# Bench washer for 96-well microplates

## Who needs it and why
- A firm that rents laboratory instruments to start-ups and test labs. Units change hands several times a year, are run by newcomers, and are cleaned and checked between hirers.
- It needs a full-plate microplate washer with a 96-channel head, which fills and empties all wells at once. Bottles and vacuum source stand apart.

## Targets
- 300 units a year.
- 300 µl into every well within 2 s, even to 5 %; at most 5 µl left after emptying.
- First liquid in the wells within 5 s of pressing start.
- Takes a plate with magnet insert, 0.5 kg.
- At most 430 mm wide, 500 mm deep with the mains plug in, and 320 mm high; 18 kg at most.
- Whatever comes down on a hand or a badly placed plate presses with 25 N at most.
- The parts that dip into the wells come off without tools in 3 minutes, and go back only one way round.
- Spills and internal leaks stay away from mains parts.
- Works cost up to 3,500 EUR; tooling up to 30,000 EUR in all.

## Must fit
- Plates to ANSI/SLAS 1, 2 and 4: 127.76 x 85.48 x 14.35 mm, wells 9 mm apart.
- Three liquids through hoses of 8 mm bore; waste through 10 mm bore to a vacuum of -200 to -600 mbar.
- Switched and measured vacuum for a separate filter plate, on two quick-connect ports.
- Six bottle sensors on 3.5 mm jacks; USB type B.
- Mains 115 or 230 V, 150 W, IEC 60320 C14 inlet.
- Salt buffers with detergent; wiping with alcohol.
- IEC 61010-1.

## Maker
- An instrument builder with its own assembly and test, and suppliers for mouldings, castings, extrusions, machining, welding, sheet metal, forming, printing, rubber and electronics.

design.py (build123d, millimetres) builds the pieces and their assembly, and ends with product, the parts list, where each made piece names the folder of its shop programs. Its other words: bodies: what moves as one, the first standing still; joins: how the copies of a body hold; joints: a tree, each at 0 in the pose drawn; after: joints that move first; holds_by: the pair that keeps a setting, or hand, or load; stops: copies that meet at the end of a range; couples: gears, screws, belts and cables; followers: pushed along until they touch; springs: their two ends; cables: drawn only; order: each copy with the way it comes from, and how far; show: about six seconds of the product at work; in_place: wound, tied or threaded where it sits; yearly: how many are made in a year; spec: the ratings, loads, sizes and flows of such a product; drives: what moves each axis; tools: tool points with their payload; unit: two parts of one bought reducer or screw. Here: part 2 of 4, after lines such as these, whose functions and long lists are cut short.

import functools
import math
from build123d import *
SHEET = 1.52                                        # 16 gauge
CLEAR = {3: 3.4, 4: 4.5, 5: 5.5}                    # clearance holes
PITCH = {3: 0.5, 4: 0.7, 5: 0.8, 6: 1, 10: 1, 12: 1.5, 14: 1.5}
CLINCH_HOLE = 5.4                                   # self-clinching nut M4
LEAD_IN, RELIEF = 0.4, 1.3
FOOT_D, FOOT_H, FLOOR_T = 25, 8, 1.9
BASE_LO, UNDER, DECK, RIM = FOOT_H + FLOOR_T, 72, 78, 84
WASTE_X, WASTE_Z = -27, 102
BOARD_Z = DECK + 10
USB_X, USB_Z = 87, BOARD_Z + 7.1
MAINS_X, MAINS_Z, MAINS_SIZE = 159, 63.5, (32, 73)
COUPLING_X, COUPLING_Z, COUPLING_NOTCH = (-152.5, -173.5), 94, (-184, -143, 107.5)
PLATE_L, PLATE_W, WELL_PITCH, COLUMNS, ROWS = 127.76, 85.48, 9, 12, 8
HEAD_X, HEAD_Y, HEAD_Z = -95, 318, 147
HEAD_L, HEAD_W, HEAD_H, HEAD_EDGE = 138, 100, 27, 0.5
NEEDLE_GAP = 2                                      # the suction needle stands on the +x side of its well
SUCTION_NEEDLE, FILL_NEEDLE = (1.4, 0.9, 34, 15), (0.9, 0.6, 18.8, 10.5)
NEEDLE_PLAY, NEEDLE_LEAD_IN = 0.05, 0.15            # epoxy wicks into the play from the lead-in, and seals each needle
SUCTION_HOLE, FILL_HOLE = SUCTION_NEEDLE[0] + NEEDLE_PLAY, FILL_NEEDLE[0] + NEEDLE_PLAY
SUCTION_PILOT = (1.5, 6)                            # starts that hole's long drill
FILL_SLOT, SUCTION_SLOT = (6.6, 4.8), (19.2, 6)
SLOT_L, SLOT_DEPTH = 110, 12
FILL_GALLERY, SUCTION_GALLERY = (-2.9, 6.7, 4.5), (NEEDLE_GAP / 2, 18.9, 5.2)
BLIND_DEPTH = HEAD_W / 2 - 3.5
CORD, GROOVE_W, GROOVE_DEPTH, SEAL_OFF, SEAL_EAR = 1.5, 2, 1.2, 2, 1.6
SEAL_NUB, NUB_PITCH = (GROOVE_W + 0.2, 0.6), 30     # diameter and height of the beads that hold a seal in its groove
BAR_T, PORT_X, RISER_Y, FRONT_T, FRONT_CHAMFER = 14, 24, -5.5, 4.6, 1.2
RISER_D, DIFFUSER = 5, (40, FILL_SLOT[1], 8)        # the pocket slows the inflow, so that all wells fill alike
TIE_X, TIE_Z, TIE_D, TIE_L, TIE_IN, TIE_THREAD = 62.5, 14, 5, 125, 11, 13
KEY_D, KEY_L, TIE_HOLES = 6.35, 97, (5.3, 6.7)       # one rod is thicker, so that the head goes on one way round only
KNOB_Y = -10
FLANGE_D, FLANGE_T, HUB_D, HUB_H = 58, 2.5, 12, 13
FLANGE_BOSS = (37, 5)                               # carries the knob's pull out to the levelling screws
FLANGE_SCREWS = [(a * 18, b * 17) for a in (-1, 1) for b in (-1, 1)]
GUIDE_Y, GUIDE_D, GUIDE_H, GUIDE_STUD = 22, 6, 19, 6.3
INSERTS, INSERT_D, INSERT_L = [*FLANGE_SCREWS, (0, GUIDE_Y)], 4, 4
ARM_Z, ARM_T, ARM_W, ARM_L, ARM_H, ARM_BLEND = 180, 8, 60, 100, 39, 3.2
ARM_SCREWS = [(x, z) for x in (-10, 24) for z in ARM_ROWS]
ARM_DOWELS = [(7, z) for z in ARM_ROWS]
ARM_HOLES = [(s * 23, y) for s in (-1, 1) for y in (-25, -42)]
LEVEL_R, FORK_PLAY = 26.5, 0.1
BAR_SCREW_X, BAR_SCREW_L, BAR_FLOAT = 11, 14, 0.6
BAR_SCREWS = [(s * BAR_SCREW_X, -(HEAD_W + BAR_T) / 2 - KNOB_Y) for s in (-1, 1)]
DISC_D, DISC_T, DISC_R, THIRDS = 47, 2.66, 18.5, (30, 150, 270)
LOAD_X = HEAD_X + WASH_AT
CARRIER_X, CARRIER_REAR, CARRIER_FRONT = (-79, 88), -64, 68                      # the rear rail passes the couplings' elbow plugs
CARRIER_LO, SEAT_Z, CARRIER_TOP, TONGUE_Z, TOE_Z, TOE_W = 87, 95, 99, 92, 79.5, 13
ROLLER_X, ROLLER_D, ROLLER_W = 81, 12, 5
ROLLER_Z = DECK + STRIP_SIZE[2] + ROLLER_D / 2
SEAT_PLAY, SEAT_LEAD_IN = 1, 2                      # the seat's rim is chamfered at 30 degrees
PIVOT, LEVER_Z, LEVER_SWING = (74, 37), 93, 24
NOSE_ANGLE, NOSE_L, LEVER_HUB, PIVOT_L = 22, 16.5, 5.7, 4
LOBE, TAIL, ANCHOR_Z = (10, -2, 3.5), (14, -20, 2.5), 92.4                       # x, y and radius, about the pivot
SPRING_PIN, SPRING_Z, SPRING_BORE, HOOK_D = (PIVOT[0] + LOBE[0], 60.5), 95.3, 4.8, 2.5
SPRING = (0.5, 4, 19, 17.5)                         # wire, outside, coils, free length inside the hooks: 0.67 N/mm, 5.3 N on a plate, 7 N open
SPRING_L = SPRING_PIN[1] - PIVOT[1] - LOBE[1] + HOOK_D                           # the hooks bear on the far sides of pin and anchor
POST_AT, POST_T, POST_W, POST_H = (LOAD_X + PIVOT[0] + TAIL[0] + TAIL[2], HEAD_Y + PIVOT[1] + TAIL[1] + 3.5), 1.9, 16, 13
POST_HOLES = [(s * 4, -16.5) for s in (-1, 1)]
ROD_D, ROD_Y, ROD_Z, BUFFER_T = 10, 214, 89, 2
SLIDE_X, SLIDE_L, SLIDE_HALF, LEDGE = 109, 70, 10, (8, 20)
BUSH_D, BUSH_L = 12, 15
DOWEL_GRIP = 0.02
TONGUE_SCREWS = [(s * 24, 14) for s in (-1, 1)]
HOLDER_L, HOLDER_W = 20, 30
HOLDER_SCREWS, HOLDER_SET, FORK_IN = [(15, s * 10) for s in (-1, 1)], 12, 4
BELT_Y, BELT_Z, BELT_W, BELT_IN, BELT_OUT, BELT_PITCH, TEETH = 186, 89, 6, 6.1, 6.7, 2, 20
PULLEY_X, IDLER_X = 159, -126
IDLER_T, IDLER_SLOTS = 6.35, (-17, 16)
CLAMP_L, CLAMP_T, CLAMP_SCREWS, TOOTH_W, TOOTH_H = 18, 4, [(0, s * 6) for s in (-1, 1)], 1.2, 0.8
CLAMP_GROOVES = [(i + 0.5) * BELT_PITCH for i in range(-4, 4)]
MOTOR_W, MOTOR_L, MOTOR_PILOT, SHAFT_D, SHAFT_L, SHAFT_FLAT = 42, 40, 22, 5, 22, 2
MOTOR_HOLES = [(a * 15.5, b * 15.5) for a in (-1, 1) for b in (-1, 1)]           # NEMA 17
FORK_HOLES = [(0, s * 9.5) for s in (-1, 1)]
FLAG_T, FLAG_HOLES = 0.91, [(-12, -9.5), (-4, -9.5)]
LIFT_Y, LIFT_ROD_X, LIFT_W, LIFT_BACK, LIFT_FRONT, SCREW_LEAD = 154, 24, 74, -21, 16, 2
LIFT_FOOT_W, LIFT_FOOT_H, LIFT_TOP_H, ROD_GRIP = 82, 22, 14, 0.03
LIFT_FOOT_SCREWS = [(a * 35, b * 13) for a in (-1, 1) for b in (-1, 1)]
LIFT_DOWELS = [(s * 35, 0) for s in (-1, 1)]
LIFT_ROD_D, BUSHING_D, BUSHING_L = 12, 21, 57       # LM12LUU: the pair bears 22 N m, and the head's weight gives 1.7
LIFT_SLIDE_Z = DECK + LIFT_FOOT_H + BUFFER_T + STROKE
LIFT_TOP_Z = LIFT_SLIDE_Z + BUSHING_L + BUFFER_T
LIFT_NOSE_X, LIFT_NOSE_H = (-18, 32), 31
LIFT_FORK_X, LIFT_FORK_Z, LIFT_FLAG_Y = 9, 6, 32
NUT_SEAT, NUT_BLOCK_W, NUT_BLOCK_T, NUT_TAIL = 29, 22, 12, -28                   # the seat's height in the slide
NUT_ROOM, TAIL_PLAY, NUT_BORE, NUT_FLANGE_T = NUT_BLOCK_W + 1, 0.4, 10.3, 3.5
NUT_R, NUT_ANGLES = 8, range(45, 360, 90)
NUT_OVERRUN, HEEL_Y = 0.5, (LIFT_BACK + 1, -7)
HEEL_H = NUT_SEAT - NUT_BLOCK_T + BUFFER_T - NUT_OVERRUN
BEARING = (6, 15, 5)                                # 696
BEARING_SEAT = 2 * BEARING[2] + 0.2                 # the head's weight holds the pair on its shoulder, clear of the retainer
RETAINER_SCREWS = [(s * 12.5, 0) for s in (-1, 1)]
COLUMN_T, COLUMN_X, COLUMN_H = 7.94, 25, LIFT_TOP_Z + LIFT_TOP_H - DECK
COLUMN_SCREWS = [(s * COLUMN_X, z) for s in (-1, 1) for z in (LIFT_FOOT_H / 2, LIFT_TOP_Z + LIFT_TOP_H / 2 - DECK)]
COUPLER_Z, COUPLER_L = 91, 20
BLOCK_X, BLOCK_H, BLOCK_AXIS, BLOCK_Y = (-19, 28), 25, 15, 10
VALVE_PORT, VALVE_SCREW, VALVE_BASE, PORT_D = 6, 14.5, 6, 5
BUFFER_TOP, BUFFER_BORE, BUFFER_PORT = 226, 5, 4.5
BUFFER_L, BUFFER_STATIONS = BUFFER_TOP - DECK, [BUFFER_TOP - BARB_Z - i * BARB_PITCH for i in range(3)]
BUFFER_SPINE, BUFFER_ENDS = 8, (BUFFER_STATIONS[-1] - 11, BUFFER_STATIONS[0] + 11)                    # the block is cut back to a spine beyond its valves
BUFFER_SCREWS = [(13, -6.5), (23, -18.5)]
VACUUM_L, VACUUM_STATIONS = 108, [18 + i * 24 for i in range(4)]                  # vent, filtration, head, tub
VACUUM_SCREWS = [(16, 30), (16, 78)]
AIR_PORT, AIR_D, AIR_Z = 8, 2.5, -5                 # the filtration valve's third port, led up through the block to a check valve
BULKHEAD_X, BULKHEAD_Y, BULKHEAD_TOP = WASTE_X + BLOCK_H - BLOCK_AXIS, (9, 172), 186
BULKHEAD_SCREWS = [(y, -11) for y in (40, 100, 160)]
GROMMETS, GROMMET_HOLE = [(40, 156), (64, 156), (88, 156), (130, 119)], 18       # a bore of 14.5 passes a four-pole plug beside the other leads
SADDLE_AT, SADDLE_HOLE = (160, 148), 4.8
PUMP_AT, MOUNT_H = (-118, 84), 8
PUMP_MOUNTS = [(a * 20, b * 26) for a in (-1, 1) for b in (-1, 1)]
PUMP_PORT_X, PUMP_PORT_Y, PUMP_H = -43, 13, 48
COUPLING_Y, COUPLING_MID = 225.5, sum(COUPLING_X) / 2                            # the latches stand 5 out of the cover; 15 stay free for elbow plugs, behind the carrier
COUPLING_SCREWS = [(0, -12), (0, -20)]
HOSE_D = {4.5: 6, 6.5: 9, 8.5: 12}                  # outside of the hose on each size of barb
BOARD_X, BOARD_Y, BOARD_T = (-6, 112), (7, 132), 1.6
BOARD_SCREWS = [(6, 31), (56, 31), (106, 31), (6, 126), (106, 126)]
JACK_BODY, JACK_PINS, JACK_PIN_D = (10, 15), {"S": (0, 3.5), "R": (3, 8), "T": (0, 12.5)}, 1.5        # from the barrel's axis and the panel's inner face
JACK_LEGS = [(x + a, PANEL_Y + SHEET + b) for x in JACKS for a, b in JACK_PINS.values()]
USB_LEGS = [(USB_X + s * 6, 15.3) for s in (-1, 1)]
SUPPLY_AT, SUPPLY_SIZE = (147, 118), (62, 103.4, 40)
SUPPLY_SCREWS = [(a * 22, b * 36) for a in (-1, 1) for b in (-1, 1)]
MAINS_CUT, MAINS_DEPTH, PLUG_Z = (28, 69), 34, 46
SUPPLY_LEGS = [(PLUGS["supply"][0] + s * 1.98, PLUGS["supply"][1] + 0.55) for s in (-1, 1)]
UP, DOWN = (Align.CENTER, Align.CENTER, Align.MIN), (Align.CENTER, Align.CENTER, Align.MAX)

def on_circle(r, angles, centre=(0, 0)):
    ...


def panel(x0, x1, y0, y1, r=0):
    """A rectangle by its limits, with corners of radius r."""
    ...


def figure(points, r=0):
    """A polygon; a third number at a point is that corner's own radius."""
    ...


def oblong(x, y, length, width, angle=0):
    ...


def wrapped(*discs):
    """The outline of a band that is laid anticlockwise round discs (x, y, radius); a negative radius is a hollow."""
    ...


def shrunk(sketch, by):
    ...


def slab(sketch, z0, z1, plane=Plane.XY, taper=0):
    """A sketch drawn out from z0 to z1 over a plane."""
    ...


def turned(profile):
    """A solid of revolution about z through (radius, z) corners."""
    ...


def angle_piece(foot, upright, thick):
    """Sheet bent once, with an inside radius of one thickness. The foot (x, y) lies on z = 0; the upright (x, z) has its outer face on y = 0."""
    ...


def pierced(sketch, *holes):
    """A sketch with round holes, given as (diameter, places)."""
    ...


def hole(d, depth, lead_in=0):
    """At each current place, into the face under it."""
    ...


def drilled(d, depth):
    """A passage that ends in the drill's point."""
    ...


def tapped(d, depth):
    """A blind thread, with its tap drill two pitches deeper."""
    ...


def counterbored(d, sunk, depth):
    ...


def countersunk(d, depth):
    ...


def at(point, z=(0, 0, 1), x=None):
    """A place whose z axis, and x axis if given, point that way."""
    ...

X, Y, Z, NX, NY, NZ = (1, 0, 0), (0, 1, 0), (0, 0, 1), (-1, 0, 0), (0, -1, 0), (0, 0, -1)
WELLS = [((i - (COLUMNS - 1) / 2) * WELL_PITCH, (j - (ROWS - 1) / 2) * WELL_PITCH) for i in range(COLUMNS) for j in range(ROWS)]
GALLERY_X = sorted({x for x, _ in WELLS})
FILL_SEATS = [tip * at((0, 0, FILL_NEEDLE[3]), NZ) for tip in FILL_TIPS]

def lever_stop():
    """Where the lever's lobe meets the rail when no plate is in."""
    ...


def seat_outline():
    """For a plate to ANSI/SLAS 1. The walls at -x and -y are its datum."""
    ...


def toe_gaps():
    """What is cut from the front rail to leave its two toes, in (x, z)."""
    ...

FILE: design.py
def make_carrier():
    x0, x1, y0, y1 = *CARRIER_X, CARRIER_REAR, CARRIER_FRONT
    tongue = SLIDE_X - LOAD_X, ROD_Y + LEDGE[0] + 0.1 - HEAD_Y
    stop_x, stop_y = PLATE_L / 2, PLATE_W / 2
    with BuildPart() as p:
        add(slab(panel(x0, x1, y0, y1, 2), CARRIER_LO, CARRIER_TOP))
        add(slab(figure([(tongue[0] - 37, y0 + 1), (tongue[0] - 37, y0), (tongue[0] - 32, y0, 4), (tongue[0] - 32, tongue[1], 2), (tongue[0] + 32, tongue[1], 2),
                         (tongue[0] + 32, y0, 4), (tongue[0] + 37, y0), (tongue[0] + 37, y0 + 1)]), TONGUE_Z, CARRIER_TOP))
        add(slab(panel(x0, x1, y0, y1, 2) & panel(x0, x1, y1 - TOE_W, y1), TOE_Z, CARRIER_LO))
        add([slab(s, -y1 - 1, TOE_W - y1, Plane.XZ) for s in toe_gaps()], mode=Mode.SUBTRACT)
        with BuildSketch(Plane.XY.offset(SEAT_Z)):                               # seat, with reliefs for fingers and corners
            add(seat_outline())
            add([panel(-71, 76, -28, 28, 3.5), panel(0, 76, 0, 40), panel(-30, 40, -54, 58, 3.5), panel(-52, 46, 0, 50, 3.5)])
            with Locations((1 - stop_x, 1 - stop_y), (stop_x, 1 - stop_y), (1 - stop_x, stop_y)):
                Circle(3.5)
        extrude(amount=CARRIER_TOP - SEAT_Z, mode=Mode.SUBTRACT)
        extrude(Plane.XY.offset(CARRIER_TOP - SEAT_LEAD_IN) * seat_outline(), SEAT_LEAD_IN, taper=-30, mode=Mode.SUBTRACT)
        rear, front = [(x1 + 4, 13), (85, 13, 3.3)], (x1 + 4, lever_stop())       # the lever's recess, and the notch for its tail
        add(slab(figure([*rear, (76, 22), (68, 32), (53.5, 45, 3.3), (63, 55, 6), (73, 55, 6), (80.5, lever_stop()), front]), LEVER_Z, CARRIER_TOP), mode=Mode.SUBTRACT)
        add(slab(figure([*rear, (79.5, 34, 3.3), (79.5, lever_stop(), 3.3), front]), CARRIER_LO, LEVER_Z), mode=Mode.SUBTRACT)
        with BuildSketch(Plane.XY.offset(CARRIER_LO)):                           # window, between four corner pads
            add([panel(-67, 70, -28, 28, 3.5), panel(-52, 46, -41, 48, 3.5)])
        extrude(amount=SEAT_Z - CARRIER_LO, mode=Mode.SUBTRACT)
        with Locations((0, 0, CARRIER_TOP)):
            with Locations(*[(tongue[0] + x, ROD_Y + y - HEAD_Y) for x, y in TONGUE_SCREWS]):
                countersunk(3, CARRIER_TOP - TONGUE_Z)
            with Locations(SPRING_PIN):
                hole(HOOK_D - DOWEL_GRIP, 8.5)
        with Locations((*PIVOT, LEVER_Z)):
            hole(3, LEVER_Z - CARRIER_LO)
        with Locations(at((SPRING_PIN[0], y1, SPRING_Z), Y)):
            hole(SPRING_BORE, y1 - lever_stop() + 1)
        with Locations(at((ROLLER_X, y1, ROLLER_Z), Y)):
            hole(4, TOE_W + 0.2)
        add(slab(figure([(ROLLER_X - 6.8, TOE_Z - 5), (x1 + 5, TOE_Z - 5), (x1 + 5, ROLLER_Z + 6.8), (ROLLER_X - 6.8, ROLLER_Z + 6.8, 6)]), -y1 - 1, ROLLER_W - y1, Plane.XZ), mode=Mode.SUBTRACT)
    return p.part


def lever_outline():
    def on_nose(across, along, r):
        point = Vector(across, along).rotate(Axis.Z, NOSE_ANGLE)
        return point.X, point.Y, r

    return wrapped(on_nose(1.5 - LEVER_HUB, NOSE_L, 1.5), (0, 0, LEVER_HUB), TAIL, LOBE, (9.5, 6.5, -4.5), on_nose(-0.5, NOSE_L - 4.2, 4.7))


def anchor_step():
    return panel(LOBE[0] - 4, LOBE[0] + 10, LOBE[1] - 4, LOBE[1] + 12, 3.3)


def make_centring_lever():
    """About its pivot, at the carrier's heights. The tail hangs down beside the rail, to meet the post."""
    low, top = LEVER_Z + 0.1, CARRIER_TOP - 0.1
    with BuildPart() as p:
        add([slab(lever_outline(), low, top), slab(wrapped(TAIL, LOBE), CARRIER_LO, low)])
        add(slab(anchor_step(), ANCHOR_Z, top), mode=Mode.SUBTRACT)
        with Locations((0, 0, top)):
            hole(4.03, top - low)
            hole(7, top - LEVER_Z - PIVOT_L + 0.1)
        with Locations((*LOBE[:2], ANCHOR_Z)):
            hole(3, ANCHOR_Z - CARRIER_LO)
    return p.part


def make_lever_spring():
    return turned([(SPRING[1] / 2 - SPRING[0], 0), (SPRING[1] / 2, 0), (SPRING[1] / 2, SPRING_L), (SPRING[1] / 2 - SPRING[0], SPRING_L)])


def lever_post_flats():
    half = POST_W / 2
    return (pierced(figure([(-half, 0), (-half, -22, 2), (half, -22, 2), (half, 0)]), (CLEAR[3], POST_HOLES)),
            figure([(-half, 0), (half, 0), (half, POST_H, 2), (-half, POST_H, 2)]), POST_T)


def make_lever_post():
    return angle_piece(*lever_post_flats())


def make_carrier_slide():
    back = BELT_Y + BELT_OUT - ROD_Y
    with BuildPart() as p:
        add(slab(figure([(back, -SLIDE_HALF), (LEDGE[1], -SLIDE_HALF), (LEDGE[1], TONGUE_Z - ROD_Z), (LEDGE[0], TONGUE_Z - ROD_Z), (LEDGE[0], SLIDE_HALF), (back, SLIDE_HALF)]),
                 -SLIDE_L / 2, SLIDE_L / 2, Plane.YZ))
        with Locations(at((SLIDE_L / 2, 0, 0), X), at((-SLIDE_L / 2, 0, 0), NX)):
            hole(BUSH_D, SLIDE_L / 2, LEAD_IN)
        with Locations((0, 0, TONGUE_Z - ROD_Z)), Locations(*TONGUE_SCREWS):
            tapped(3, 7)
        with Locations((SLIDE_L / 2 - 2, 0, SLIDE_HALF)), Locations(*FLAG_HOLES):
            tapped(3, 6.5)
        with Locations(at((0, back, 0), NY)), Locations(*CLAMP_SCREWS):
            tapped(3, 7)
    return p.part


def make_rod_holder():
    tall = ROD_Z - DECK + SLIDE_HALF
    with BuildPart() as p:
        add(slab(panel(0, HOLDER_L, -HOLDER_W / 2, HOLDER_W / 2), DECK - ROD_Z, SLIDE_HALF))
        with Locations(at((0, 0, 0), NX)):
            hole(ROD_D + 0.02, HOLDER_L, LEAD_IN)
        with Locations((0, 0, SLIDE_HALF)):
            with Locations(*HOLDER_SCREWS):
                counterbored(3, tall - 6.5, tall)
            with Locations((HOLDER_SET, 0)):
                hole(4, SLIDE_HALF)
            with Locations((FORK_IN, 0)), Locations(*FORK_HOLES):
                tapped(3, 6.5)
    return p.part


def make_idler_plate():
    """Its slots set the belt's tension."""
    with BuildPart() as p:
        add(slab(panel(IDLER_SLOTS[0] - 6, IDLER_SLOTS[1] + 6, -6, 6, 2), 0, IDLER_T))
        add([slab(oblong(x, 0, 7.5, 3.5), 0, IDLER_T) for x in IDLER_SLOTS], mode=Mode.SUBTRACT)
        with Locations((0, 0, IDLER_T)):
            hole(4, IDLER_T)
    return p.part


def make_belt_clamp():
    """It seats on the slide at z = 0. The belt's back lies in the channel, and its teeth in the grooves."""
    back = BELT_OUT - BELT_IN
    with BuildPart() as p:
        add(slab(panel(-CLAMP_L / 2, CLAMP_L / 2, -9.5, 9.5, 2), 0, CLAMP_T))
        add(slab(panel(-CLAMP_L, CLAMP_L, -BELT_W / 2 - 0.2, BELT_W / 2 + 0.2), 0, back), mode=Mode.SUBTRACT)
        add([slab(oblong(x, 0, BELT_W + TOOTH_W, TOOTH_W, 90), 0, back + TOOTH_H) for x in CLAMP_GROOVES], mode=Mode.SUBTRACT)
        with Locations((0, 0, CLAMP_T)), Locations(*CLAMP_SCREWS):
            hole(CLEAR[3], CLAMP_T)
    return p.part


def flag_flats():
    return (pierced(figure([(-16, 0), (-16, -13, 1.5), (0, -13, 1.5), (0, 0)]), (CLEAR[3], FLAG_HOLES)),
            figure([(-16, 0), (0, 0), (0, 5, 0.8), (12, 5, 1), (12, 11, 1), (-16, 11, 1)]), FLAG_T)


def make_home_flag():
    return angle_piece(*flag_flats())


# ================================================================ Lift

def make_lift_foot():
    rods = [(s * LIFT_ROD_X, 0) for s in (-1, 1)]
    with BuildPart() as p:
        add(slab(panel(-LIFT_FOOT_W / 2, LIFT_FOOT_W / 2, LIFT_BACK, -LIFT_BACK, 2), 0, LIFT_FOOT_H))
        add(slab(panel(-7, 7, 0, 30), 10, LIFT_FOOT_H), mode=Mode.SUBTRACT)      # way in for the coupler's key
        with Locations((0, 0, LIFT_FOOT_H)):
            hole(MOTOR_PILOT + 0.1, LIFT_FOOT_H)
            with Locations(*rods):
                hole(LIFT_ROD_D - ROD_GRIP, LIFT_FOOT_H, LEAD_IN)
            with Locations(*MOTOR_HOLES):
                counterbored(3, LIFT_FOOT_H - 8, LIFT_FOOT_H)
            with Locations(*LIFT_FOOT_SCREWS):
                counterbored(4, LIFT_FOOT_H - 6, LIFT_FOOT_H)
        with Locations(*[at((x, y, 0), NZ) for x, y in LIFT_DOWELS]):
            hole(5.03, LIFT_FOOT_H, LEAD_IN)
        with Locations(*[at((s * COLUMN_X, LIFT_BACK, LIFT_FOOT_H / 2), NY) for s in (-1, 1)]):
            tapped(4, 9.5)
    return p.part


def make_lift_top():
    with BuildPart() as p:
        add(slab(panel(-LIFT_W / 2, LIFT_W / 2, LIFT_BACK, LIFT_FRONT, 2), 0, LIFT_TOP_H))
        with Locations((0, 0, LIFT_TOP_H)):
            hole(BEARING[1], BEARING_SEAT, LEAD_IN)
            hole(12, LIFT_TOP_H)
            with Locations(*RETAINER_SCREWS):
                tapped(3, 8)
        with Locations(*[at((s * LIFT_ROD_X, 0, 0), NZ) for s in (-1, 1)]):
            hole(LIFT_ROD_D + 0.02, LIFT_TOP_H, LEAD_IN)
        with Locations(*[at((s * COLUMN_X, LIFT_BACK, LIFT_TOP_H / 2), NY) for s in (-1, 1)]):
            tapped(4, 9.5)
        with Locations(*[at((s * LIFT_ROD_X, LIFT_FRONT, LIFT_TOP_H / 2), Y) for s in (-1, 1)]):
            hole(4, LIFT_FRONT)
        with Locations(at((LIFT_FORK_X, LIFT_FRONT, LIFT_FORK_Z), Y, Z)), Locations(*FORK_HOLES):
            tapped(3, 6)
    return p.part


def column_slot(stock=0):
    """It guides the tail of the nut's block."""
    half = (NUT_BLOCK_W + TAIL_PLAY) / 2 - stock
    return panel(-half, half, 34 + stock, COLUMN_H - 28 - stock, 5 - stock)


def column_outline(stock=0):
    return panel(-LIFT_W / 2, LIFT_W / 2, 0.5, COLUMN_H, 3) - column_slot(stock)


def make_lift_column():
    with BuildPart() as p:
        extrude(column_outline(), COLUMN_T, dir=Z)
        with Locations((0, 0, COLUMN_T)), Locations(*COLUMN_SCREWS):
            hole(CLEAR[4], COLUMN_T)
    return p.part


def retainer_outline():
    return pierced(panel(-17, 17, -11, 11, 3), (13, [(0, 0)]), (CLEAR[3], RETAINER_SCREWS))


def make_bearing_retainer():
    return slab(retainer_outline(), 0, SHEET)


LIFT_FLAG = at((LIFT_FORK_X, LIFT_FLAG_Y, BUSHING_L), Z, NY)


def nut_outline(wide, back):
    """Round about the screw, and straight toward the column."""
    with BuildSketch() as s:
        Circle(wide / 2)
        add(panel(-wide / 2, wide / 2, back, 0))
    return s.sketch


def make_nut_block():
    """The nut's flange bears on z = 0, and the slide rests on its top."""
    with BuildPart() as p:
        extrude(nut_outline(NUT_BLOCK_W, NUT_TAIL), NUT_BLOCK_T, dir=Z)
        chamfer(p.faces().sort_by(Axis.Z)[-1].edges(), LEAD_IN)
        with BuildSketch():                                                      # heel
            add(panel(-NUT_BLOCK_W / 2, NUT_BLOCK_W / 2, *HEEL_Y))
            Circle(NUT_ROOM / 2, mode=Mode.SUBTRACT)
        extrude(amount=HEEL_H, dir=NZ)
        with Locations(at((0, 0, 0), NZ)):
            hole(NUT_BORE, NUT_BLOCK_T, LEAD_IN)
            with Locations(*on_circle(NUT_R, NUT_ANGLES)):
                hole(3, NUT_BLOCK_T)
    return p.part


def make_lift_slide():
    nose, rise = HEAD_Y + KNOB_Y - ARM_L - LIFT_Y, ARM_Z - LIFT_SLIDE_Z
    (left, right), w = LIFT_NOSE_X, LIFT_W / 2
    with BuildPart() as p:
        add(slab(figure([(-w, -15, 3), (w, -15, 3), (w, LIFT_FRONT - 8, 10), (right, LIFT_FRONT + 2, 10), (right, nose, 1), (left, nose, 1), (left, LIFT_FRONT, 9), (-w, LIFT_FRONT, 3)]), 0, BUSHING_L))
        add(slab(panel(-w, w + 1, LIFT_FRONT, nose), 0, BUSHING_L - LIFT_NOSE_H), mode=Mode.SUBTRACT)     # the hoses pass under the nose
        with Locations((0, 0, BUSHING_L)):
            hole(NUT_BORE, BUSHING_L)
            with Locations((LIFT_ROD_X, 0), (-LIFT_ROD_X, 0)):
                hole(BUSHING_D + 0.03, BUSHING_L, LEAD_IN)
        add(slab(nut_outline(NUT_ROOM, NUT_TAIL), 0, NUT_SEAT), mode=Mode.SUBTRACT)                        # open below, so that the nut can sink away from it
        with Locations(LIFT_FLAG), Locations(*FLAG_HOLES):
            tapped(3, 6.5)
        with Locations(*[at((x, nose, z + rise), Y) for x, z in ARM_SCREWS]):
            tapped(4, 9.5)
        with Locations(*[at((x, nose, z + rise), Y) for x, z in ARM_DOWELS]):
            hole(3 - DOWEL_GRIP, 7, LEAD_IN)
    return p.part


def fork_slot(width, r, flare):
    """From a round seat at the origin, out through the rim of radius r toward +y, with a flared mouth."""
    half = width / 2
    mouth = math.sqrt(r * r - half * half) - flare
    return oblong(0, r - half, 2 * r, width, 90) + figure([(-half, mouth), (half, mouth), (half + 3, mouth + 5), (-half - 3, mouth + 5)])


def make_arm():
    with BuildPart() as p:
        with BuildSketch():
            Circle(ARM_W / 2)
            add(panel(-ARM_W / 2, ARM_W / 2, -ARM_L, 0))
            add(fork_slot(HUB_D + FORK_PLAY, ARM_W / 2, 3), mode=Mode.SUBTRACT)
        extrude(amount=ARM_T)
        add(slab(panel(-ARM_W / 2, ARM_W / 2, -ARM_L, ARM_T - ARM_L), 0, ARM_H))
        fillet(p.edges().filter_by(Axis.X).sort_by_distance((0, ARM_T - ARM_L, ARM_T))[0], ARM_BLEND)
        with Locations((0, 0, ARM_T)):
            with Locations(*on_circle(DISC_R, THIRDS), *on_circle(LEVEL_R, THIRDS)):
                hole(3, ARM_T)
            with Locations(*BAR_SCREWS):
                hole(4.8, ARM_T)
                hole(7.5, BAR_FLOAT)
            with Locations(*ARM_HOLES):
                hole(3.2, ARM_T)
        with Locations(*[at((x, ARM_T - ARM_L, z), Y) for x, z in ARM_SCREWS]):
            hole(CLEAR[4], ARM_T)
        with Locations(*[at((x, -ARM_L, z), NY) for x, z in ARM_DOWELS]):
            hole(3.03, ARM_T, LEAD_IN)
    return p.part


def disc_outline():
    with BuildSketch() as s:
        Circle(DISC_D / 2)
        add(fork_slot(GUIDE_D + 2 * FORK_PLAY, DISC_D / 2, 1), mode=Mode.SUBTRACT)
        with Locations(*on_circle(DISC_R, THIRDS)):
            Circle(CLEAR[3] / 2, mode=Mode.SUBTRACT)
    return s.sketch


def make_clamp_disc():
    return slab(disc_outline(), 0, DISC_T)


# ================================================================ Wash head

def seal_groove(slot):
    """The groove round a chamber's mouth, in (x, z), with pockets for the seal's ears and bridge."""
    z, high = slot
    ring = lambda more: oblong(0, z, SLOT_L + 2 * more, high + 2 * more)
    with BuildSketch() as s:
        add(ring(SEAL_OFF + GROOVE_W / 2) - ring(SEAL_OFF - GROOVE_W / 2))
        add([oblong(a * (SLOT_L / 2 + SEAL_OFF + SEAL_EAR / 2), z, SEAL_EAR + GROOVE_W, GROOVE_W) for a in (-1, 1)])
        if slot == FILL_SLOT:
            add(oblong(0, z, high + 2 * SEAL_OFF + GROOVE_W - 0.4, GROOVE_W, 90))
    return s.sketch

def make_head_body():
    ends = [Plane((0, -HEAD_W / 2, 0), X, NY), Plane((0, HEAD_W / 2, 0), NX, Y)]
    with BuildPart() as p:
        Box(HEAD_L, HEAD_W, HEAD_H, align=UP)
        chamfer(p.faces().sort_by(Axis.Z)[-1].edges(), HEAD_EDGE)
        for end in ends:
            for z, high in (FILL_SLOT, SUCTION_SLOT):
                add(slab(oblong(0, z, SLOT_L, high), -SLOT_DEPTH, 0, end), mode=Mode.SUBTRACT)
                add(slab(seal_groove((z, high)), -GROOVE_DEPTH, 0, end), mode=Mode.SUBTRACT)
        with Locations(ends[0]):
            for (across, z, d), columns in ((FILL_GALLERY, GALLERY_X[::2]), (SUCTION_GALLERY, GALLERY_X)):
                with Locations(*[(x + across, z) for x in columns]):
                    hole(d, HEAD_W)
            for x, d in zip((-TIE_X, TIE_X), TIE_HOLES):
                with Locations((x, TIE_Z)):
                    hole(d, HEAD_W, LEAD_IN)
        with Locations(*[at((x + FILL_GALLERY[0], s * HEAD_W / 2, FILL_GALLERY[1]), (0, s, 0)) for x in GALLERY_X[1::2] for s in (-1, 1)]):
            drilled(FILL_GALLERY[2], BLIND_DEPTH)
        with Locations((0, KNOB_Y, HEAD_H)), Locations(*INSERTS):
            hole(INSERT_D, INSERT_L + 0.6)
        with Locations(*[at((x + NEEDLE_GAP / 2, y, 0), NZ) for x, y in WELLS]):
            hole(SUCTION_HOLE, SUCTION_GALLERY[1])
            hole(*SUCTION_PILOT, NEEDLE_LEAD_IN)
        with Locations(*[seat * Pos(0, 0, NEEDLE_LEAD_IN) for seat in FILL_SEATS]):                        # begun clear of the face, which slants to them
            hole(FILL_HOLE, FILL_GALLERY[1], 2 * NEEDLE_LEAD_IN)
    return p.part


def make_suction_needle():
    return make_ring(*SUCTION_NEEDLE[:3])


def make_dispensing_needle():
    return make_ring(*FILL_NEEDLE[:3])


def seal(slot):
    """A ring of round cord in the plane z = 0, with an ear at each end to pull it out by."""
    wide = slot[1] + 2 * SEAL_OFF
    with BuildPart() as p:
        add(slab(oblong(0, 0, SLOT_L + 2 * SEAL_OFF + CORD, wide + CORD) - oblong(0, 0, SLOT_L + 2 * SEAL_OFF - CORD, wide - CORD), -CORD / 2, CORD / 2))
        fillet(p.edges().filter_by(Plane.XY), CORD / 2 - 0.15)
        with GridLocations(SLOT_L + 2 * SEAL_OFF + SEAL_EAR + 0.4, 0, 2, 1):
            Cylinder(CORD / 2 - 0.2, SEAL_EAR + 0.4, rotation=(0, 90, 0))
        with GridLocations(NUB_PITCH, wide, 4, 2):
            Cylinder(SEAL_NUB[0] / 2, SEAL_NUB[1])
        if slot == FILL_SLOT:
            Cylinder(CORD / 2 - 0.2, wide, rotation=(90, 0, 0))
    return p.part


def make_dispensing_seal():
    return seal(FILL_SLOT)


def make_suction_seal():
    return seal(SUCTION_SLOT)


def make_tubing_bar():
    """About the lower edge of the face that meets the head."""
    port_z = SUCTION_SLOT[0]
    with BuildPart() as p:
        add(slab(panel(-HEAD_L / 2, HEAD_L / 2, -BAR_T, 0), 0, HEAD_H))
        chamfer(p.faces().sort_by(Axis.Z)[-1].edges(), HEAD_EDGE)
        with Locations(at((0, -BAR_T, 0), NY)):
            with Locations((TIE_X, TIE_Z), (-TIE_X, TIE_Z)):
                hole(TIE_D, BAR_T)
            with Locations((PORT_X, port_z), (-PORT_X, port_z)):
                tapped(10, 7.5)
            with Locations((PORT_X, port_z)):
                hole(6.2, BAR_T)
        add(slab(oblong(-PORT_X, FILL_SLOT[0], *DIFFUSER[:2]), 0, DIFFUSER[2], Plane.XZ), mode=Mode.SUBTRACT)
        with Locations(at((-PORT_X, RISER_Y, 0), NZ)):                           # the liquid steps down to the lower chamber
            hole(RISER_D, port_z)
        with Locations((0, -BAR_T / 2, HEAD_H)), GridLocations(2 * BAR_SCREW_X, 0, 2, 1):
            tapped(3, 7.5)
    return p.part


def front_plate_outline():
    return panel(-HEAD_L / 2, HEAD_L / 2, -HEAD_H / 2, HEAD_H / 2)


def make_front_plate():
    with BuildPart() as p:
        extrude(front_plate_outline(), FRONT_T, dir=Z)
        with Locations(*[(s * TIE_X, TIE_Z - HEAD_H / 2, FRONT_T) for s in (-1, 1)]):
            hole(CLEAR[5], FRONT_T)
        chamfer(p.faces().sort_by(Axis.Z)[-1].outer_wire().edges(), FRONT_CHAMFER)
    return p.part


def make_tie_rod():
    """M5 over TIE_THREAD at each end."""
    r = TIE_D / 2
    return turned([(0, 0), (r - 0.6, 0), (r, 0.6), (r, TIE_L - 0.6), (r - 0.6, TIE_L), (0, TIE_L)])


def make_key_rod():
    """Its shoulder seats on the bar. M5 behind that, and over TIE_THREAD at the other end."""
    r, key = TIE_D / 2, KEY_D / 2
    return turned([(0, 0), (r - 0.6, 0), (r, 0.6), (r, TIE_IN - RELIEF), (r - 0.6, TIE_IN - RELIEF), (r - 0.6, TIE_IN), (key, TIE_IN), (key, TIE_IN + KEY_L - 1),
                   (r, TIE_IN + KEY_L), (r, TIE_L - 0.6), (r - 0.6, TIE_L), (0, TIE_L)])


def flange_profile():
    r, hub, boss, high = FLANGE_D / 2, HUB_D / 2, FLANGE_BOSS[0] / 2, FLANGE_BOSS[1]
    return [(3, HUB_H), (hub - 0.5, HUB_H), (hub, HUB_H - 0.5), (hub, high), (boss - 0.4, high), (boss, high - 0.4), (boss, FLANGE_T),
            (r - 0.4, FLANGE_T), (r, FLANGE_T - 0.4), (r, 0), (3, 0)]


def make_head_flange():
    with BuildPart() as p:
        add(turned(flange_profile()))
        with Locations((0, 0, FLANGE_T)):
            with Locations(*FLANGE_SCREWS):
                countersunk(3, FLANGE_T)
            with Locations((0, GUIDE_Y)):
                hole(CLEAR[3], FLANGE_T)
    return p.part


def guide_pin_profile():
    """Domed end, shank and M3 stud; z = 0 seats on the flange."""
    r = GUIDE_D / 2
    return [(0, GUIDE_H), (r, GUIDE_H, 2.5), (r, GUIDE_H - 4), (r - 0.5, GUIDE_H - 4), (r - 0.5, GUIDE_H - 4 - RELIEF), (r, GUIDE_H - 4 - RELIEF), (r, 0),
            (1.1, 0), (1.1, -RELIEF), (1.5, -RELIEF), (1.5, 0.4 - GUIDE_STUD), (1.1, -GUIDE_STUD), (0, -GUIDE_STUD)]


def make_guide_pin():
    return turned(guide_pin_profile())


# ================================================================ Valve blocks and brackets

def valve_block(outline, stations, port):
    """The valves seat on z = 0. Each joins its own port in the +x face to a gallery that runs along y."""
    with BuildPart() as p:
        add(slab(outline, -BLOCK_H, 0))
        with Locations(*[at((BLOCK_X[1], y, -BLOCK_AXIS), X) for y in stations]):
            hole(10, 9)
            drilled(9, BLOCK_X[1] - VALVE_PORT + 1.5)
        with Locations(*[(0, y) for y in stations]):
            with GridLocations(2 * VALVE_PORT, 0, 2, 1):
                hole(port, BLOCK_AXIS)
            with GridLocations(2 * VALVE_SCREW, 0, 2, 1):
                tapped(3, 7)
    return p.part


def make_buffer_block():
    """The narrow gallery drains to its outlet at the bottom, and the top channel rinses all of it. The fourth channel's place is left blank."""
    (x0, x1), (top, bottom) = BLOCK_X, BUFFER_ENDS
    outline = figure([(x1, 0), (x1, BUFFER_L), (BUFFER_SPINE, BUFFER_L), (BUFFER_SPINE, bottom, 6.5), (x0, bottom), (x0, top), (BUFFER_SPINE, top, 6.5), (BUFFER_SPINE, 0)])
    with BuildPart() as p:
        add(valve_block(outline, BUFFER_STATIONS, BUFFER_PORT))
        with Locations(at((-VALVE_PORT, bottom, -BLOCK_AXIS), Y)):
            tapped(10, 7.5)
            hole(BUFFER_BORE, bottom - top)
        with Locations(*[at((x, BUFFER_L, z), Y) for x, z in BUFFER_SCREWS]):
            tapped(4, 12)
    return p.part


def make_vacuum_block():
    with BuildPart() as p:
        add(valve_block(panel(*BLOCK_X, 0, VACUUM_L), VACUUM_STATIONS, PORT_D))
        with Locations(at((-VALVE_PORT, 0, -BLOCK_AXIS), NY)):
            hole(12, 11)
            drilled(12 - PITCH[12], VACUUM_STATIONS[-1] + 3)
        with Locations(at((-VALVE_PORT, VACUUM_L, -BLOCK_AXIS), Y)):              # the sensor's port
            hole(5, 11)
            hole(4.2, 18)
        with Locations((0, VACUUM_STATIONS[1] + AIR_PORT)):                      # air for the filtration valve
            hole(AIR_D, -AIR_Z)
            with Locations(at((BLOCK_X[1], 0, AIR_Z), X)):
                hole(5, FITTING_THREAD + 1.5)
                drilled(4.2, BLOCK_X[1] + AIR_D / 2)
        with Locations(*[at((x, y, -BLOCK_H), NZ) for x, y in VACUUM_SCREWS]):
            tapped(4, 10)
    return p.part


BULKHEAD_HOLES = [(BLOCK_Y + y, WASTE_Z + VALVE_PORT + x - DECK) for x, y in VACUUM_SCREWS]


def bulkhead_flats():
    y0, y1 = BULKHEAD_Y
    return (pierced(figure([(y0, 0), (y0, -16, 3), (y1, -16, 3), (y1, 0)]), (CLEAR[3], BULKHEAD_SCREWS)),
            pierced(figure([(y0, 0), (y1, 0), (y1, BULKHEAD_TOP - DECK, 10), (y0, BULKHEAD_TOP - DECK, 10)]),
                    (CLEAR[4], BULKHEAD_HOLES), (GROMMET_HOLE, [(y, z - DECK) for y, z in GROMMETS]), (SADDLE_HOLE, [(SADDLE_AT[0], SADDLE_AT[1] - DECK)])), SHEET)


def make_bulkhead():
    return angle_piece(*bulkhead_flats())


def coupling_panel_flats():
    half, foot = 20.5, 17                                                        # the foot passes beside the cover's lug
    return (pierced(figure([(-foot, 0), (-foot, -6), (-6, -25, 2), (6, -25, 2), (foot, -6), (foot, 0)]), (CLEAR[3], COUPLING_SCREWS)),
            pierced(figure([(-foot, 0), (foot, 0), (foot, 5), (half, 9), (half, 32, 3), (-half, 32, 3), (-half, 9), (-foot, 5)]), (10.3, [(x - COUPLING_MID, COUPLING_Z - DECK) for x in COUPLING_X])), SHEET)


def make_coupling_panel():
    return angle_piece(*coupling_panel_flats())


def board_outline():
    (x0, x1), (y0, y1) = BOARD_X, BOARD_Y
    return [(x0, y0), (USB_X + 7.5, y0), (USB_X + 7.5, y0 + 3), (USB_X + 11, y0 + 6), (x1, y0 + 6), (x1, y1), (x0, y1)]


def make_main_board():
    return slab(pierced(figure(board_outline()), (3.2, BOARD_SCREWS), (JACK_PIN_D, JACK_LEGS), (2.3, USB_LEGS), (1.7, SUPPLY_LEGS)), 0, BOARD_T)


# ================================================================ Bought: screws, nuts and pins

def shank(d, length, top=0):
    return [(d / 2, top), (d / 2, 0.12 * d - length), (0.38 * d, -length), (0, -length)]


def socketed(profile, af, depth):
    with BuildPart() as p:
        add(turned(profile))
        with BuildSketch(Plane.XY.offset(profile[0][1])):
            RegularPolygon(af / 2, 6, major_radius=False)
        extrude(amount=-depth, mode=Mode.SUBTRACT)
    return p.part


def hexagon(af, z0, z1):
    with BuildPart() as p:
        with BuildSketch(Plane.XY.offset(z0)):
            RegularPolygon(af / 2, 6, major_radius=False)
        extrude(amount=z1 - z0)
    return p.part


def make_ring(outside, bore, length, z=0):
    return turned([(bore / 2, z), (outside / 2, z), (outside / 2, z + length), (bore / 2, z + length)])


def make_cap_screw(d, length):
    r = {3: 2.75, 4: 3.5}[d]
    return socketed([(0, d), (r - 0.25, d), (r, d - 0.3), (r, 0), *shank(d, length)], {3: 2.5, 4: 3}[d], 0.55 * d)


def make_button_screw(d, length):
    r, high = 0.95 * d, 0.55 * d
    return socketed([(0, high), (0.4 * d, high), (r, 0.5 * high, 0.4 * d), (r, 0), *shank(d, length)], {3: 2, 4: 2.5}[d], 0.3 * d)


def make_pan_screw(d, length):
    with BuildPart() as p:
        add(turned([(0, 0.775 * d), (d, 0.775 * d, 0.45 * d), (d, 0), *shank(d, length)]))
        with Locations((0, 0, 0.775 * d)), PolarLocations(0, 2, angular_range=180):
            Box(1.1 * d, 0.22 * d, 0.45 * d, align=DOWN, mode=Mode.SUBTRACT)
    return p.part


def make_countersunk_screw(d, length):
    return socketed([(0, 0), (1.12 * d, 0), *shank(d, length, -0.62 * d)], 2, 1.1)


def make_set_screw(d, length):
    return socketed([(0, 0), *shank(d, length)], d / 2, 2)


def make_nut(d, af, high):
    return hexagon(af, 0, high) & make_ring(1.14 * af, d, high)


def make_lock_nut():
    return make_nut(6, 10, 5.2) + make_ring(9.4, 6, 1.8, 5.2)


def make_clinch_nut():
    return make_ring(7.9, 4, 2) + make_ring(CLINCH_HOLE, 4, 0.9, -0.9)


def make_pin(d, length):
    """A dowel, stud or ground shaft."""
    c = min(d / 10, 0.5)
    return turned([(0, 0), (d / 2 - c, 0), (d / 2, c), (d / 2, length - c), (d / 2 - c, length), (0, length)])


def make_foot():
    r = FOOT_D / 2
    return turned([(0, 0), (r - 1.5, 0, 2), (r, FOOT_H), (2, FOOT_H), (2, FOOT_H + 8), (0, FOOT_H + 8)])


def make_standoff():
    high = BOARD_Z - DECK
    with BuildPart() as p:
        add(hexagon(5.5, 0, high))
        Cylinder(1.5, 6, align=DOWN)
        with Locations((0, 0, high)):
            hole(3, 7)
    return p.part


# ================================================================ Bought: drives

ROTOR_D, ROTOR_Z = 26, (-31, -9)


def make_motor_case():
    """NEMA 17, face on z = 0."""
    with BuildPart() as p:
        for z0, z1, corner in ((-MOTOR_L, ROTOR_Z[0], 3), (*ROTOR_Z, 5), (ROTOR_Z[1], 0, 3)):
            with BuildSketch(Plane.XY.offset(z0)) as s:
                Rectangle(MOTOR_W, MOTOR_W)
                chamfer(s.vertices(), corner)
            extrude(amount=z1 - z0)
        Cylinder(MOTOR_PILOT / 2, 2, align=UP)
        with Locations((0, 0, 2)):
            hole(SHAFT_D + 0.06, MOTOR_L)
        with Locations((0, 0, ROTOR_Z[1] + 0.2)):
            hole(ROTOR_D + 0.4, ROTOR_Z[1] - ROTOR_Z[0] + 0.4)
        with Locations(*MOTOR_HOLES):
            hole(3, 5)
    return p.part


def make_motor_rotor():
    with BuildPart() as p:
        r = SHAFT_D / 2
        add(turned([(0, SHAFT_L), (r, SHAFT_L), (r, ROTOR_Z[1]), (ROTOR_D / 2, ROTOR_Z[1]), (ROTOR_D / 2, ROTOR_Z[0]), (r, ROTOR_Z[0]), (r, 3 - MOTOR_L), (0, 3 - MOTOR_L)]))
        add(slab(panel(-r, r, SHAFT_FLAT, r), 6, SHAFT_L), mode=Mode.SUBTRACT)
    return p.part


def belt_wheel(bore, hub):
    """Twenty teeth between two flanges, about the middle of the belt."""
    half = BELT_W / 2 + 0.5
    with BuildPart() as p:
        with BuildSketch():
            Circle(BELT_IN)
            with PolarLocations(BELT_IN - 0.15, TEETH, 180 / TEETH):
                Circle(0.6, mode=Mode.SUBTRACT)
        extrude(amount=half, both=True)
        add([make_ring(16, bore, 0.8, half), make_ring(16, bore, hub, -half - hub)])
        Cylinder(bore / 2, 2 * half, mode=Mode.SUBTRACT)
    return p.part


PULLEY_SET = at((0, SHAFT_FLAT + 5, -7), Y)


def make_pulley():
    with BuildPart() as p:
        add(belt_wheel(SHAFT_D, 7))
        with Locations(PULLEY_SET * Pos(0, 0, 1.5)):
            hole(3, 7.5)
    return p.part


def make_idler_wheel():
    return belt_wheel(5.06, 0.8)


def make_idler_stud():
    top = BELT_Z + BELT_W / 2 + 1.4 - DECK - IDLER_T
    return socketed([(0, top + 2), (4, top + 2), (4, top), (2.5, top), (2.5, 0.25), (3.5, 0.25), (3.5, 0), *shank(4, 6)], 3, 1.5)


def make_belt():
    span = PULLEY_X - IDLER_X
    return slab(oblong(-span / 2, 0, span + 2 * BELT_OUT, 2 * BELT_OUT) - oblong(-span / 2, 0, span + 2 * BELT_IN, 2 * BELT_IN), -BELT_W / 2, BELT_W / 2)


def make_roller_stud():
    return socketed([(0, ROLLER_W + 0.6), (3.6, ROLLER_W + 0.6), (4, ROLLER_W + 0.2), (4, ROLLER_W), (2.5, ROLLER_W), (2.5, 0.4), (3.5, 0.4), (3.5, 0), *shank(4, 7)], 2.5, 2)


def make_roller_wheel():
    r = ROLLER_D / 2
    return turned([(2.53, 0.5), (r, 0.5, 0.4), (r, ROLLER_W - 0.1, 0.4), (2.53, ROLLER_W - 0.1)])


def make_shoulder_screw(top, thread):
    return socketed([(0, top + 2), (3, top + 2), (3.3, top + 1.7), (3.3, top), (1.985, top), (1.985, 0), *shank(3, thread)], 2, 1.5)


def make_spring_anchor():
    """An M3 post with a neck for the spring's hook."""
    neck, r = SPRING_Z - ANCHOR_Z, HOOK_D / 2
    return turned([(0, neck + 3.1), (2, neck + 3.1, 0.4), (2, neck + 2.2), (r, neck + 2.2), (r, neck - 2.2), (2.2, neck - 2.2), (2.2, 0), *shank(3, 5)])


def make_fork():
    """The flag passes along x."""
    with BuildPart() as p:
        add(slab(pierced(oblong(0, 0, 25, 7, 90), (3.2, FORK_HOLES)), 0, 3))
        with GridLocations(0, 7.9, 1, 2):
            Box(6, 4.5, 11, align=UP)
    return p.part


BEARING_Z = LIFT_TOP_Z + LIFT_TOP_H - BEARING_SEAT
SCREW_ENDS = (COUPLER_Z + COUPLER_L / 2, BEARING_Z + 2 * BEARING[2] + 11)
COUPLER_SETS = [at((0, r + 5, COUPLER_Z + z), Y) for r, z in ((SHAFT_FLAT, 4.5), (2.5, COUPLER_L - 4.5))]


def make_lead_screw():
    (low, high), top = SCREW_ENDS, COUPLER_Z + COUPLER_L
    with BuildPart() as p:
        add(turned([(0, high), (2.5, high), (3, high - 0.5), (3, BEARING_Z), (4, BEARING_Z), (4, top), (3, top), (3, low), (0, low)]))
        add(slab(panel(-3, 3, 2.5, 3), low, top - 1), mode=Mode.SUBTRACT)
    return p.part


def make_lead_nut():
    return slab(pierced(oblong(0, 0, 22.01, 22), (8.1, [(0, 0)]), (3.3, on_circle(NUT_R, NUT_ANGLES))), 0, NUT_FLANGE_T) + make_ring(10.2, 8.1, 11.5, -11.5)


def make_coupler():
    with BuildPart() as p:
        add([make_ring(16, SHAFT_D, COUPLER_L / 2, COUPLER_Z), make_ring(16, 6, COUPLER_L / 2, COUPLER_Z + COUPLER_L / 2)])
        with Locations(*[q * Pos(0, 0, 1.5) for q in COUPLER_SETS]):
            hole(3, 7.5)
    return p.part


# ================================================================ Bought: knobs

def make_clamp_knob():
    with BuildPart() as p:
        with BuildSketch(Plane.XZ):
            with BuildLine():
                Polyline((11.5, 15), (11, 0), *shank(6, 12), (0, 31.3))
                ThreePointArc((0, 31.3), (5, 31), (10, 30))
                Line((10, 30), (10, 29.2))
                ThreePointArc((10, 29.2), (17.5, 27), (24, 23.5))
                ThreePointArc((24, 23.5), (25.5, 20.6), (23.6, 17.8))
                ThreePointArc((23.6, 17.8), (17.5, 15.9), (11.5, 15))
            make_face()
        revolve(axis=Axis.Z)
    return p.part


def make_hand_screw():
    """A knob of three lobes with an M5 bush."""
    with BuildPart() as p:
        add(turned([(0, 14), (14, 13, 1.5), (14, 5.5, 1.5), (6.5, 4), (6, 0), (0, 0)]))
        with PolarLocations(17.5, 3, 50):
            Cylinder(6.5, 14, align=UP, mode=Mode.SUBTRACT)
        with Locations(at((0, 0, 0), NZ)):
            hole(5, 11)
    return p.part


# ================================================================ Bought: wet parts

NIPPLE_L, FITTING_H, FITTING_THREAD, ELBOW_Z = 16, 4, 7, 11


def nipple(size, start, length=NIPPLE_L):
    """A hose barb of two ridges, along z from start."""
    r, end = size / 2, start + length
    return [(r - 0.6, end), (r + 0.5, end - 6), (r, end - 6), (r + 0.5, end - 11), (r, end - 11), (r, start)]


def hose_end(size, start):
    """A barb along z from start, inside the union nut that clamps its hose."""
    r, outer, end = size / 2, HOSE_D[size] / 2, start + NIPPLE_L
    return turned([(0, end), *nipple(size, start)[:-1], (r, start + 3), (outer, start + 3), (outer, end - 1), (outer + 1.75, end - 1, 0.8), (outer + 1.75, start), (0, start)])


def make_barb(thread, size, length=None):
    """Its thread points to -z. With a length it is a plain barb, for the user's hose."""
    with BuildPart() as p:
        add(hexagon(thread + 2, 0, FITTING_H))
        add(turned([(0, FITTING_H + length), *nipple(size, FITTING_H, length), (0, FITTING_H)]) if length else hose_end(size, FITTING_H))
        Cylinder(thread / 2, FITTING_THREAD, align=DOWN)
        Cylinder(size / 2 - 1.2, 100, mode=Mode.SUBTRACT)
    return p.part


def make_elbow(thread, size):
    """A swivel elbow whose barb points to +x."""
    bore, r = size / 2 - 1.2, thread / 2
    with BuildPart() as p:
        add(hexagon(thread + 2, 0, FITTING_H))
        add(turned([(0, ELBOW_Z + 5), (r, ELBOW_Z + 5, 2), (r, -FITTING_THREAD), (0, -FITTING_THREAD)]))
        with Locations(at((0, 0, ELBOW_Z), X)):
            Cylinder(size / 2, 8, align=UP)
            add(hose_end(size, 8))
        with Locations((0, 0, ELBOW_Z + bore + 0.2)):
            hole(2 * bore + 0.6, 30)
        with Locations(at((8 + NIPPLE_L, 0, ELBOW_Z), X)):
            hole(2 * bore, 8 + NIPPLE_L)
    return p.part


def make_sealing_plug():
    """Two barbs bite into the bore."""
    r = RISER_D / 2
    return turned([(0, 0), (r + 0.04, 0), (r + 0.04, 0.8), (r - 0.2, 1.6), (r + 0.04, 1.6), (r + 0.04, 2.4), (r - 0.3, 3.5), (0, 3.5)])


def make_vent_filter():
    with BuildPart() as p:
        add(hexagon(12, 0, FITTING_H))
        add(turned([(0, 18), (4, 18, 1.5), (5, FITTING_H), (5, -FITTING_THREAD), (0, -FITTING_THREAD)]))
        with Locations((0, 0, 15)):
            hole(5, 30)
    return p.part


def make_check_valve():
    with BuildPart() as p:
        add(hexagon(8, 0, FITTING_H))
        add(turned([(0, 14), (3.8, 14, 1), (3.8, FITTING_H), (2.5, FITTING_H), (2.5, -FITTING_THREAD), (0, -FITTING_THREAD)]))
        with Locations((0, 0, 12)):
            hole(AIR_D, 20)
    return p.part


def make_o_ring(bore, cord):
    with BuildPart() as p:
        Torus((bore + cord) / 2, cord / 2)
    return p.part


VALVE_H, VALVE_LEAD = 42, (11.3, 0, 35)


def make_valve(vented=False):
    """A solenoid valve for a block: its two ports open in the flange, under the diaphragm. A vented one has a third port there, for air."""
    with BuildPart() as p:
        add(slab(pierced(panel(-18, 18, -11, 11, 3), (3.2, [(-VALVE_SCREW, 0), (VALVE_SCREW, 0)])), 0, VALVE_BASE))
        add(turned([(0, VALVE_H), (10, VALVE_H, 1.5), (10, 15), (10.6, 15), (10.6, VALVE_BASE), (0, VALVE_BASE)]))
        add(slab(panel(8, VALVE_LEAD[0], -4, 4, 1), VALVE_LEAD[2] - 4, VALVE_LEAD[2] + 4))
        with Locations((0, 0, 5)):
            add(slab(oblong(0, 0, 2 * VALVE_PORT + PORT_D + 0.4, PORT_D + 0.4), -3, 0), mode=Mode.SUBTRACT)
            with GridLocations(2 * VALVE_PORT, 0, 2, 1):
                hole(PORT_D, 5)
        if vented:
            with Locations((0, AIR_PORT, 5)):
                hole(AIR_D, 5)
    return p.part


INLINE_H, INLINE_AXIS, PORT_NUT_H = 22, 14, 5
INLINE_LO = PORT_NUT_H + PITCH[10]


def inline_body():
    """A housing with a barb on top. Its stud has a whole turn to spare: it is set to face any way, and a lock nut on z = 0 holds and seals it."""
    with BuildPart() as p:
        add([slab(panel(-9, 9, -10.5, 10.5, 3), INLINE_LO, INLINE_H), hose_end(6.5, INLINE_H)])
        with Locations((0, 0, INLINE_LO)):
            Cylinder(5, INLINE_LO + FITTING_THREAD, align=DOWN)
        Cylinder(2.05, 100, mode=Mode.SUBTRACT)
    return p.part


def make_dispense_valve():
    """Its coil lies toward +x."""
    return inline_body() + at((0, 0, INLINE_AXIS), X) * turned([(0, VALVE_H), (10, VALVE_H, 1.5), (10, 12), (7, 12), (7, 8), (0, 8)])


def make_flow_sensor():
    return inline_body() + slab(panel(8, 14, -5, 5, 1), INLINE_AXIS - 4, INLINE_AXIS + 4)


PUMP_MOTOR = (28, 0, 25)


def make_pump():
    with BuildPart() as p:
        add([slab(pierced(panel(x - 6, x + 6, -32, 32, 3), (CLEAR[4], [q for q in PUMP_MOUNTS if q[0] == x])), 0, 3) for x in (-20, 20)])
        add(slab(panel(-24, 24, 2, PUMP_H, 5), PUMP_PORT_X - 15, PUMP_PORT_X + 15, Plane.YZ))
        add(slab(panel(-20.5, 20.5, 2, PUMP_H - 2, 4), PUMP_PORT_X + 15, -6, Plane.YZ))
        add(slab(panel(-10, 10, 2, 9), 14, 26, Plane.YZ))
        with Locations(at(PUMP_MOTOR, X)):
            Cylinder(20, PUMP_MOTOR[0] + 6, align=DOWN)
        with Locations((PUMP_PORT_X, 0, PUMP_H)):
            with GridLocations(0, 2 * PUMP_PORT_Y, 1, 2):
                hole(10, 8)
                hole(6, 20)
        add(slab(oblong(PUMP_PORT_X, 0, 2 * PUMP_PORT_Y + 8, 8, 90), PUMP_H - 24, PUMP_H - 16), mode=Mode.SUBTRACT)
    return p.part


def make_pump_mount():
    return turned([(0, MOUNT_H - 5.6), (2, MOUNT_H - 5.6), (2, MOUNT_H), (5, MOUNT_H), (5, 0), *shank(4, 6)])


def make_vacuum_sensor():
    with BuildPart() as p:
        add(hexagon(10, 0, 4))
        add(turned([(0, 22), (7, 22, 1.5), (7, 4), (2.5, 4), (2.5, -10), (0, -10)]))
        with Locations((0, 0, 6)):
            hole(2, 16)
    return p.part


def make_filter_sensor():
    """It stands on a stud, and its barb swivels to face +y."""
    with BuildPart() as p:
        add([hexagon(10, 0, 4), turned([(0, 24), (7, 24, 1.5), (7, 4), (2, 4), *shank(4, 6)])])
        with Locations(at((0, 0, COUPLING_Z - DECK), Y)):
            add(hose_end(4.5, 5))
            with Locations((0, 0, 5 + NIPPLE_L)):
                hole(2, 5 + NIPPLE_L)
    return p.part


COUPLING_L, COUPLING_TAIL, LATCH_PIN = 13.5, 9, (0, -5.6)


def make_coupling():
    """A valved socket for a panel; its latch lies toward +y."""
    with BuildPart() as p:
        add(turned([(0, COUPLING_L), (8.5, COUPLING_L, 1), (8.5, 0), (5, 0), (5, -COUPLING_TAIL), (0, -COUPLING_TAIL)]))
        add(at((0, 0, 0), NZ) * hose_end(4.5, COUPLING_TAIL))
        add(slab(panel(-5, 5, 7, 10), 3, COUPLING_L - 1), mode=Mode.SUBTRACT)
        add(slab(panel(-4.8, 4.8, -9, 10), COUPLING_L - 1.8, COUPLING_L - 1), mode=Mode.SUBTRACT)       # the latch slides under two lips
        add(slab(panel(-4.2, 4.2, -9, 10), COUPLING_L - 1, COUPLING_L), mode=Mode.SUBTRACT)
        with Locations((0, 0, COUPLING_L)):
            hole(8, 11)
            hole(2.4, 50)
    return p.part


def make_coupling_latch():
    low, high = COUPLING_L - 1.8, COUPLING_L - 1
    section = figure([(-7.2, low), (9, low), (9, 4), (9.8, 4), (9.8, high, 1.2), (-7.2, high)])
    with BuildPart() as p:
        add(slab(section, -4.8, 4.8, Plane.YZ))
        with Locations((0, 0, COUPLING_L)):
            hole(8, 2)
        with Locations((*LATCH_PIN, high)):
            Cylinder(1, 1, align=UP)
    return p.part


def make_grommet(d, wall):
    r = d / 2
    return turned([(r - 1.75, -2), (r + 1, -2, 1), (r + 1, 0), (r, 0), (r, wall), (r + 2, wall), (r + 2, wall + 2, 1), (r - 1.75, wall + 2)])


def make_wire_saddle():
    """An open ring on a split, barbed stem; leads pass along y."""
    r = SADDLE_HOLE / 2
    with BuildPart() as p:
        add(slab(panel(-6, 6, 0, 12, 2) - panel(-4.6, 4.6, 1.5, 10.6, 1) - panel(-0.4, 0.4, 10, 13), -3, 3, Plane.XZ))
        add(turned([(0, 0), (r - 0.05, 0), (r - 0.05, -SHEET - 0.05), (r + 0.45, -SHEET - 0.05), (1.3, -SHEET - 4), (0, -SHEET - 4)]))
        Box(1.4, 8, SHEET + 4, align=DOWN, mode=Mode.SUBTRACT)
    return p.part


# ================================================================ Bought: electrics

TERMINALS = {name: (SUPPLY_AT[0] + (3 - i) * 8.2, SUPPLY_AT[1] - SUPPLY_SIZE[1] / 2, DECK + 12) for i, name in enumerate(["L", "N", "PE", "-V", "-V2", "+V", "+V2"])}


def make_supply():
    (w, l, h), step = SUPPLY_SIZE, 12
    with BuildPart() as p:
        add(slab(figure([(-l / 2, 0), (l / 2, 0), (l / 2, h), (step - l / 2, h), (step - l / 2, 18), (-l / 2, 18)]), -w / 2, w / 2, Plane.YZ))
        with Locations((0, step / 2, h)), GridLocations(7, 20, 8, 4):
            Box(3, 15, 1, align=DOWN, mode=Mode.SUBTRACT)
        with Locations((0, step / 2 - l / 2, 18)), GridLocations(8.2, 0, 7, 1):
            hole(6.5, 2.5)
        with Locations(*[at((x, y, 0), NZ) for x, y in SUPPLY_SCREWS]):
            hole(3, 5)
    return p.part


INLET_FLANGE, ROCKER_Y, FUSE_Y, SOCKET_DEPTH = 3, 24, 4, 16
INLET_TABS = {"L": (9, MAINS_Z + ROCKER_Y), "N": (1, MAINS_Z + ROCKER_Y), "PE": (0, PLUG_Z)}


def c14_outline(inset=0):
    """IEC 60320 C13 and C14."""
    return shrunk(figure([(-12.2, -8.2, 2), (12.2, -8.2, 2), (12.2, 3), (7, 8.2), (-7, 8.2), (-12.2, 3)]), inset)
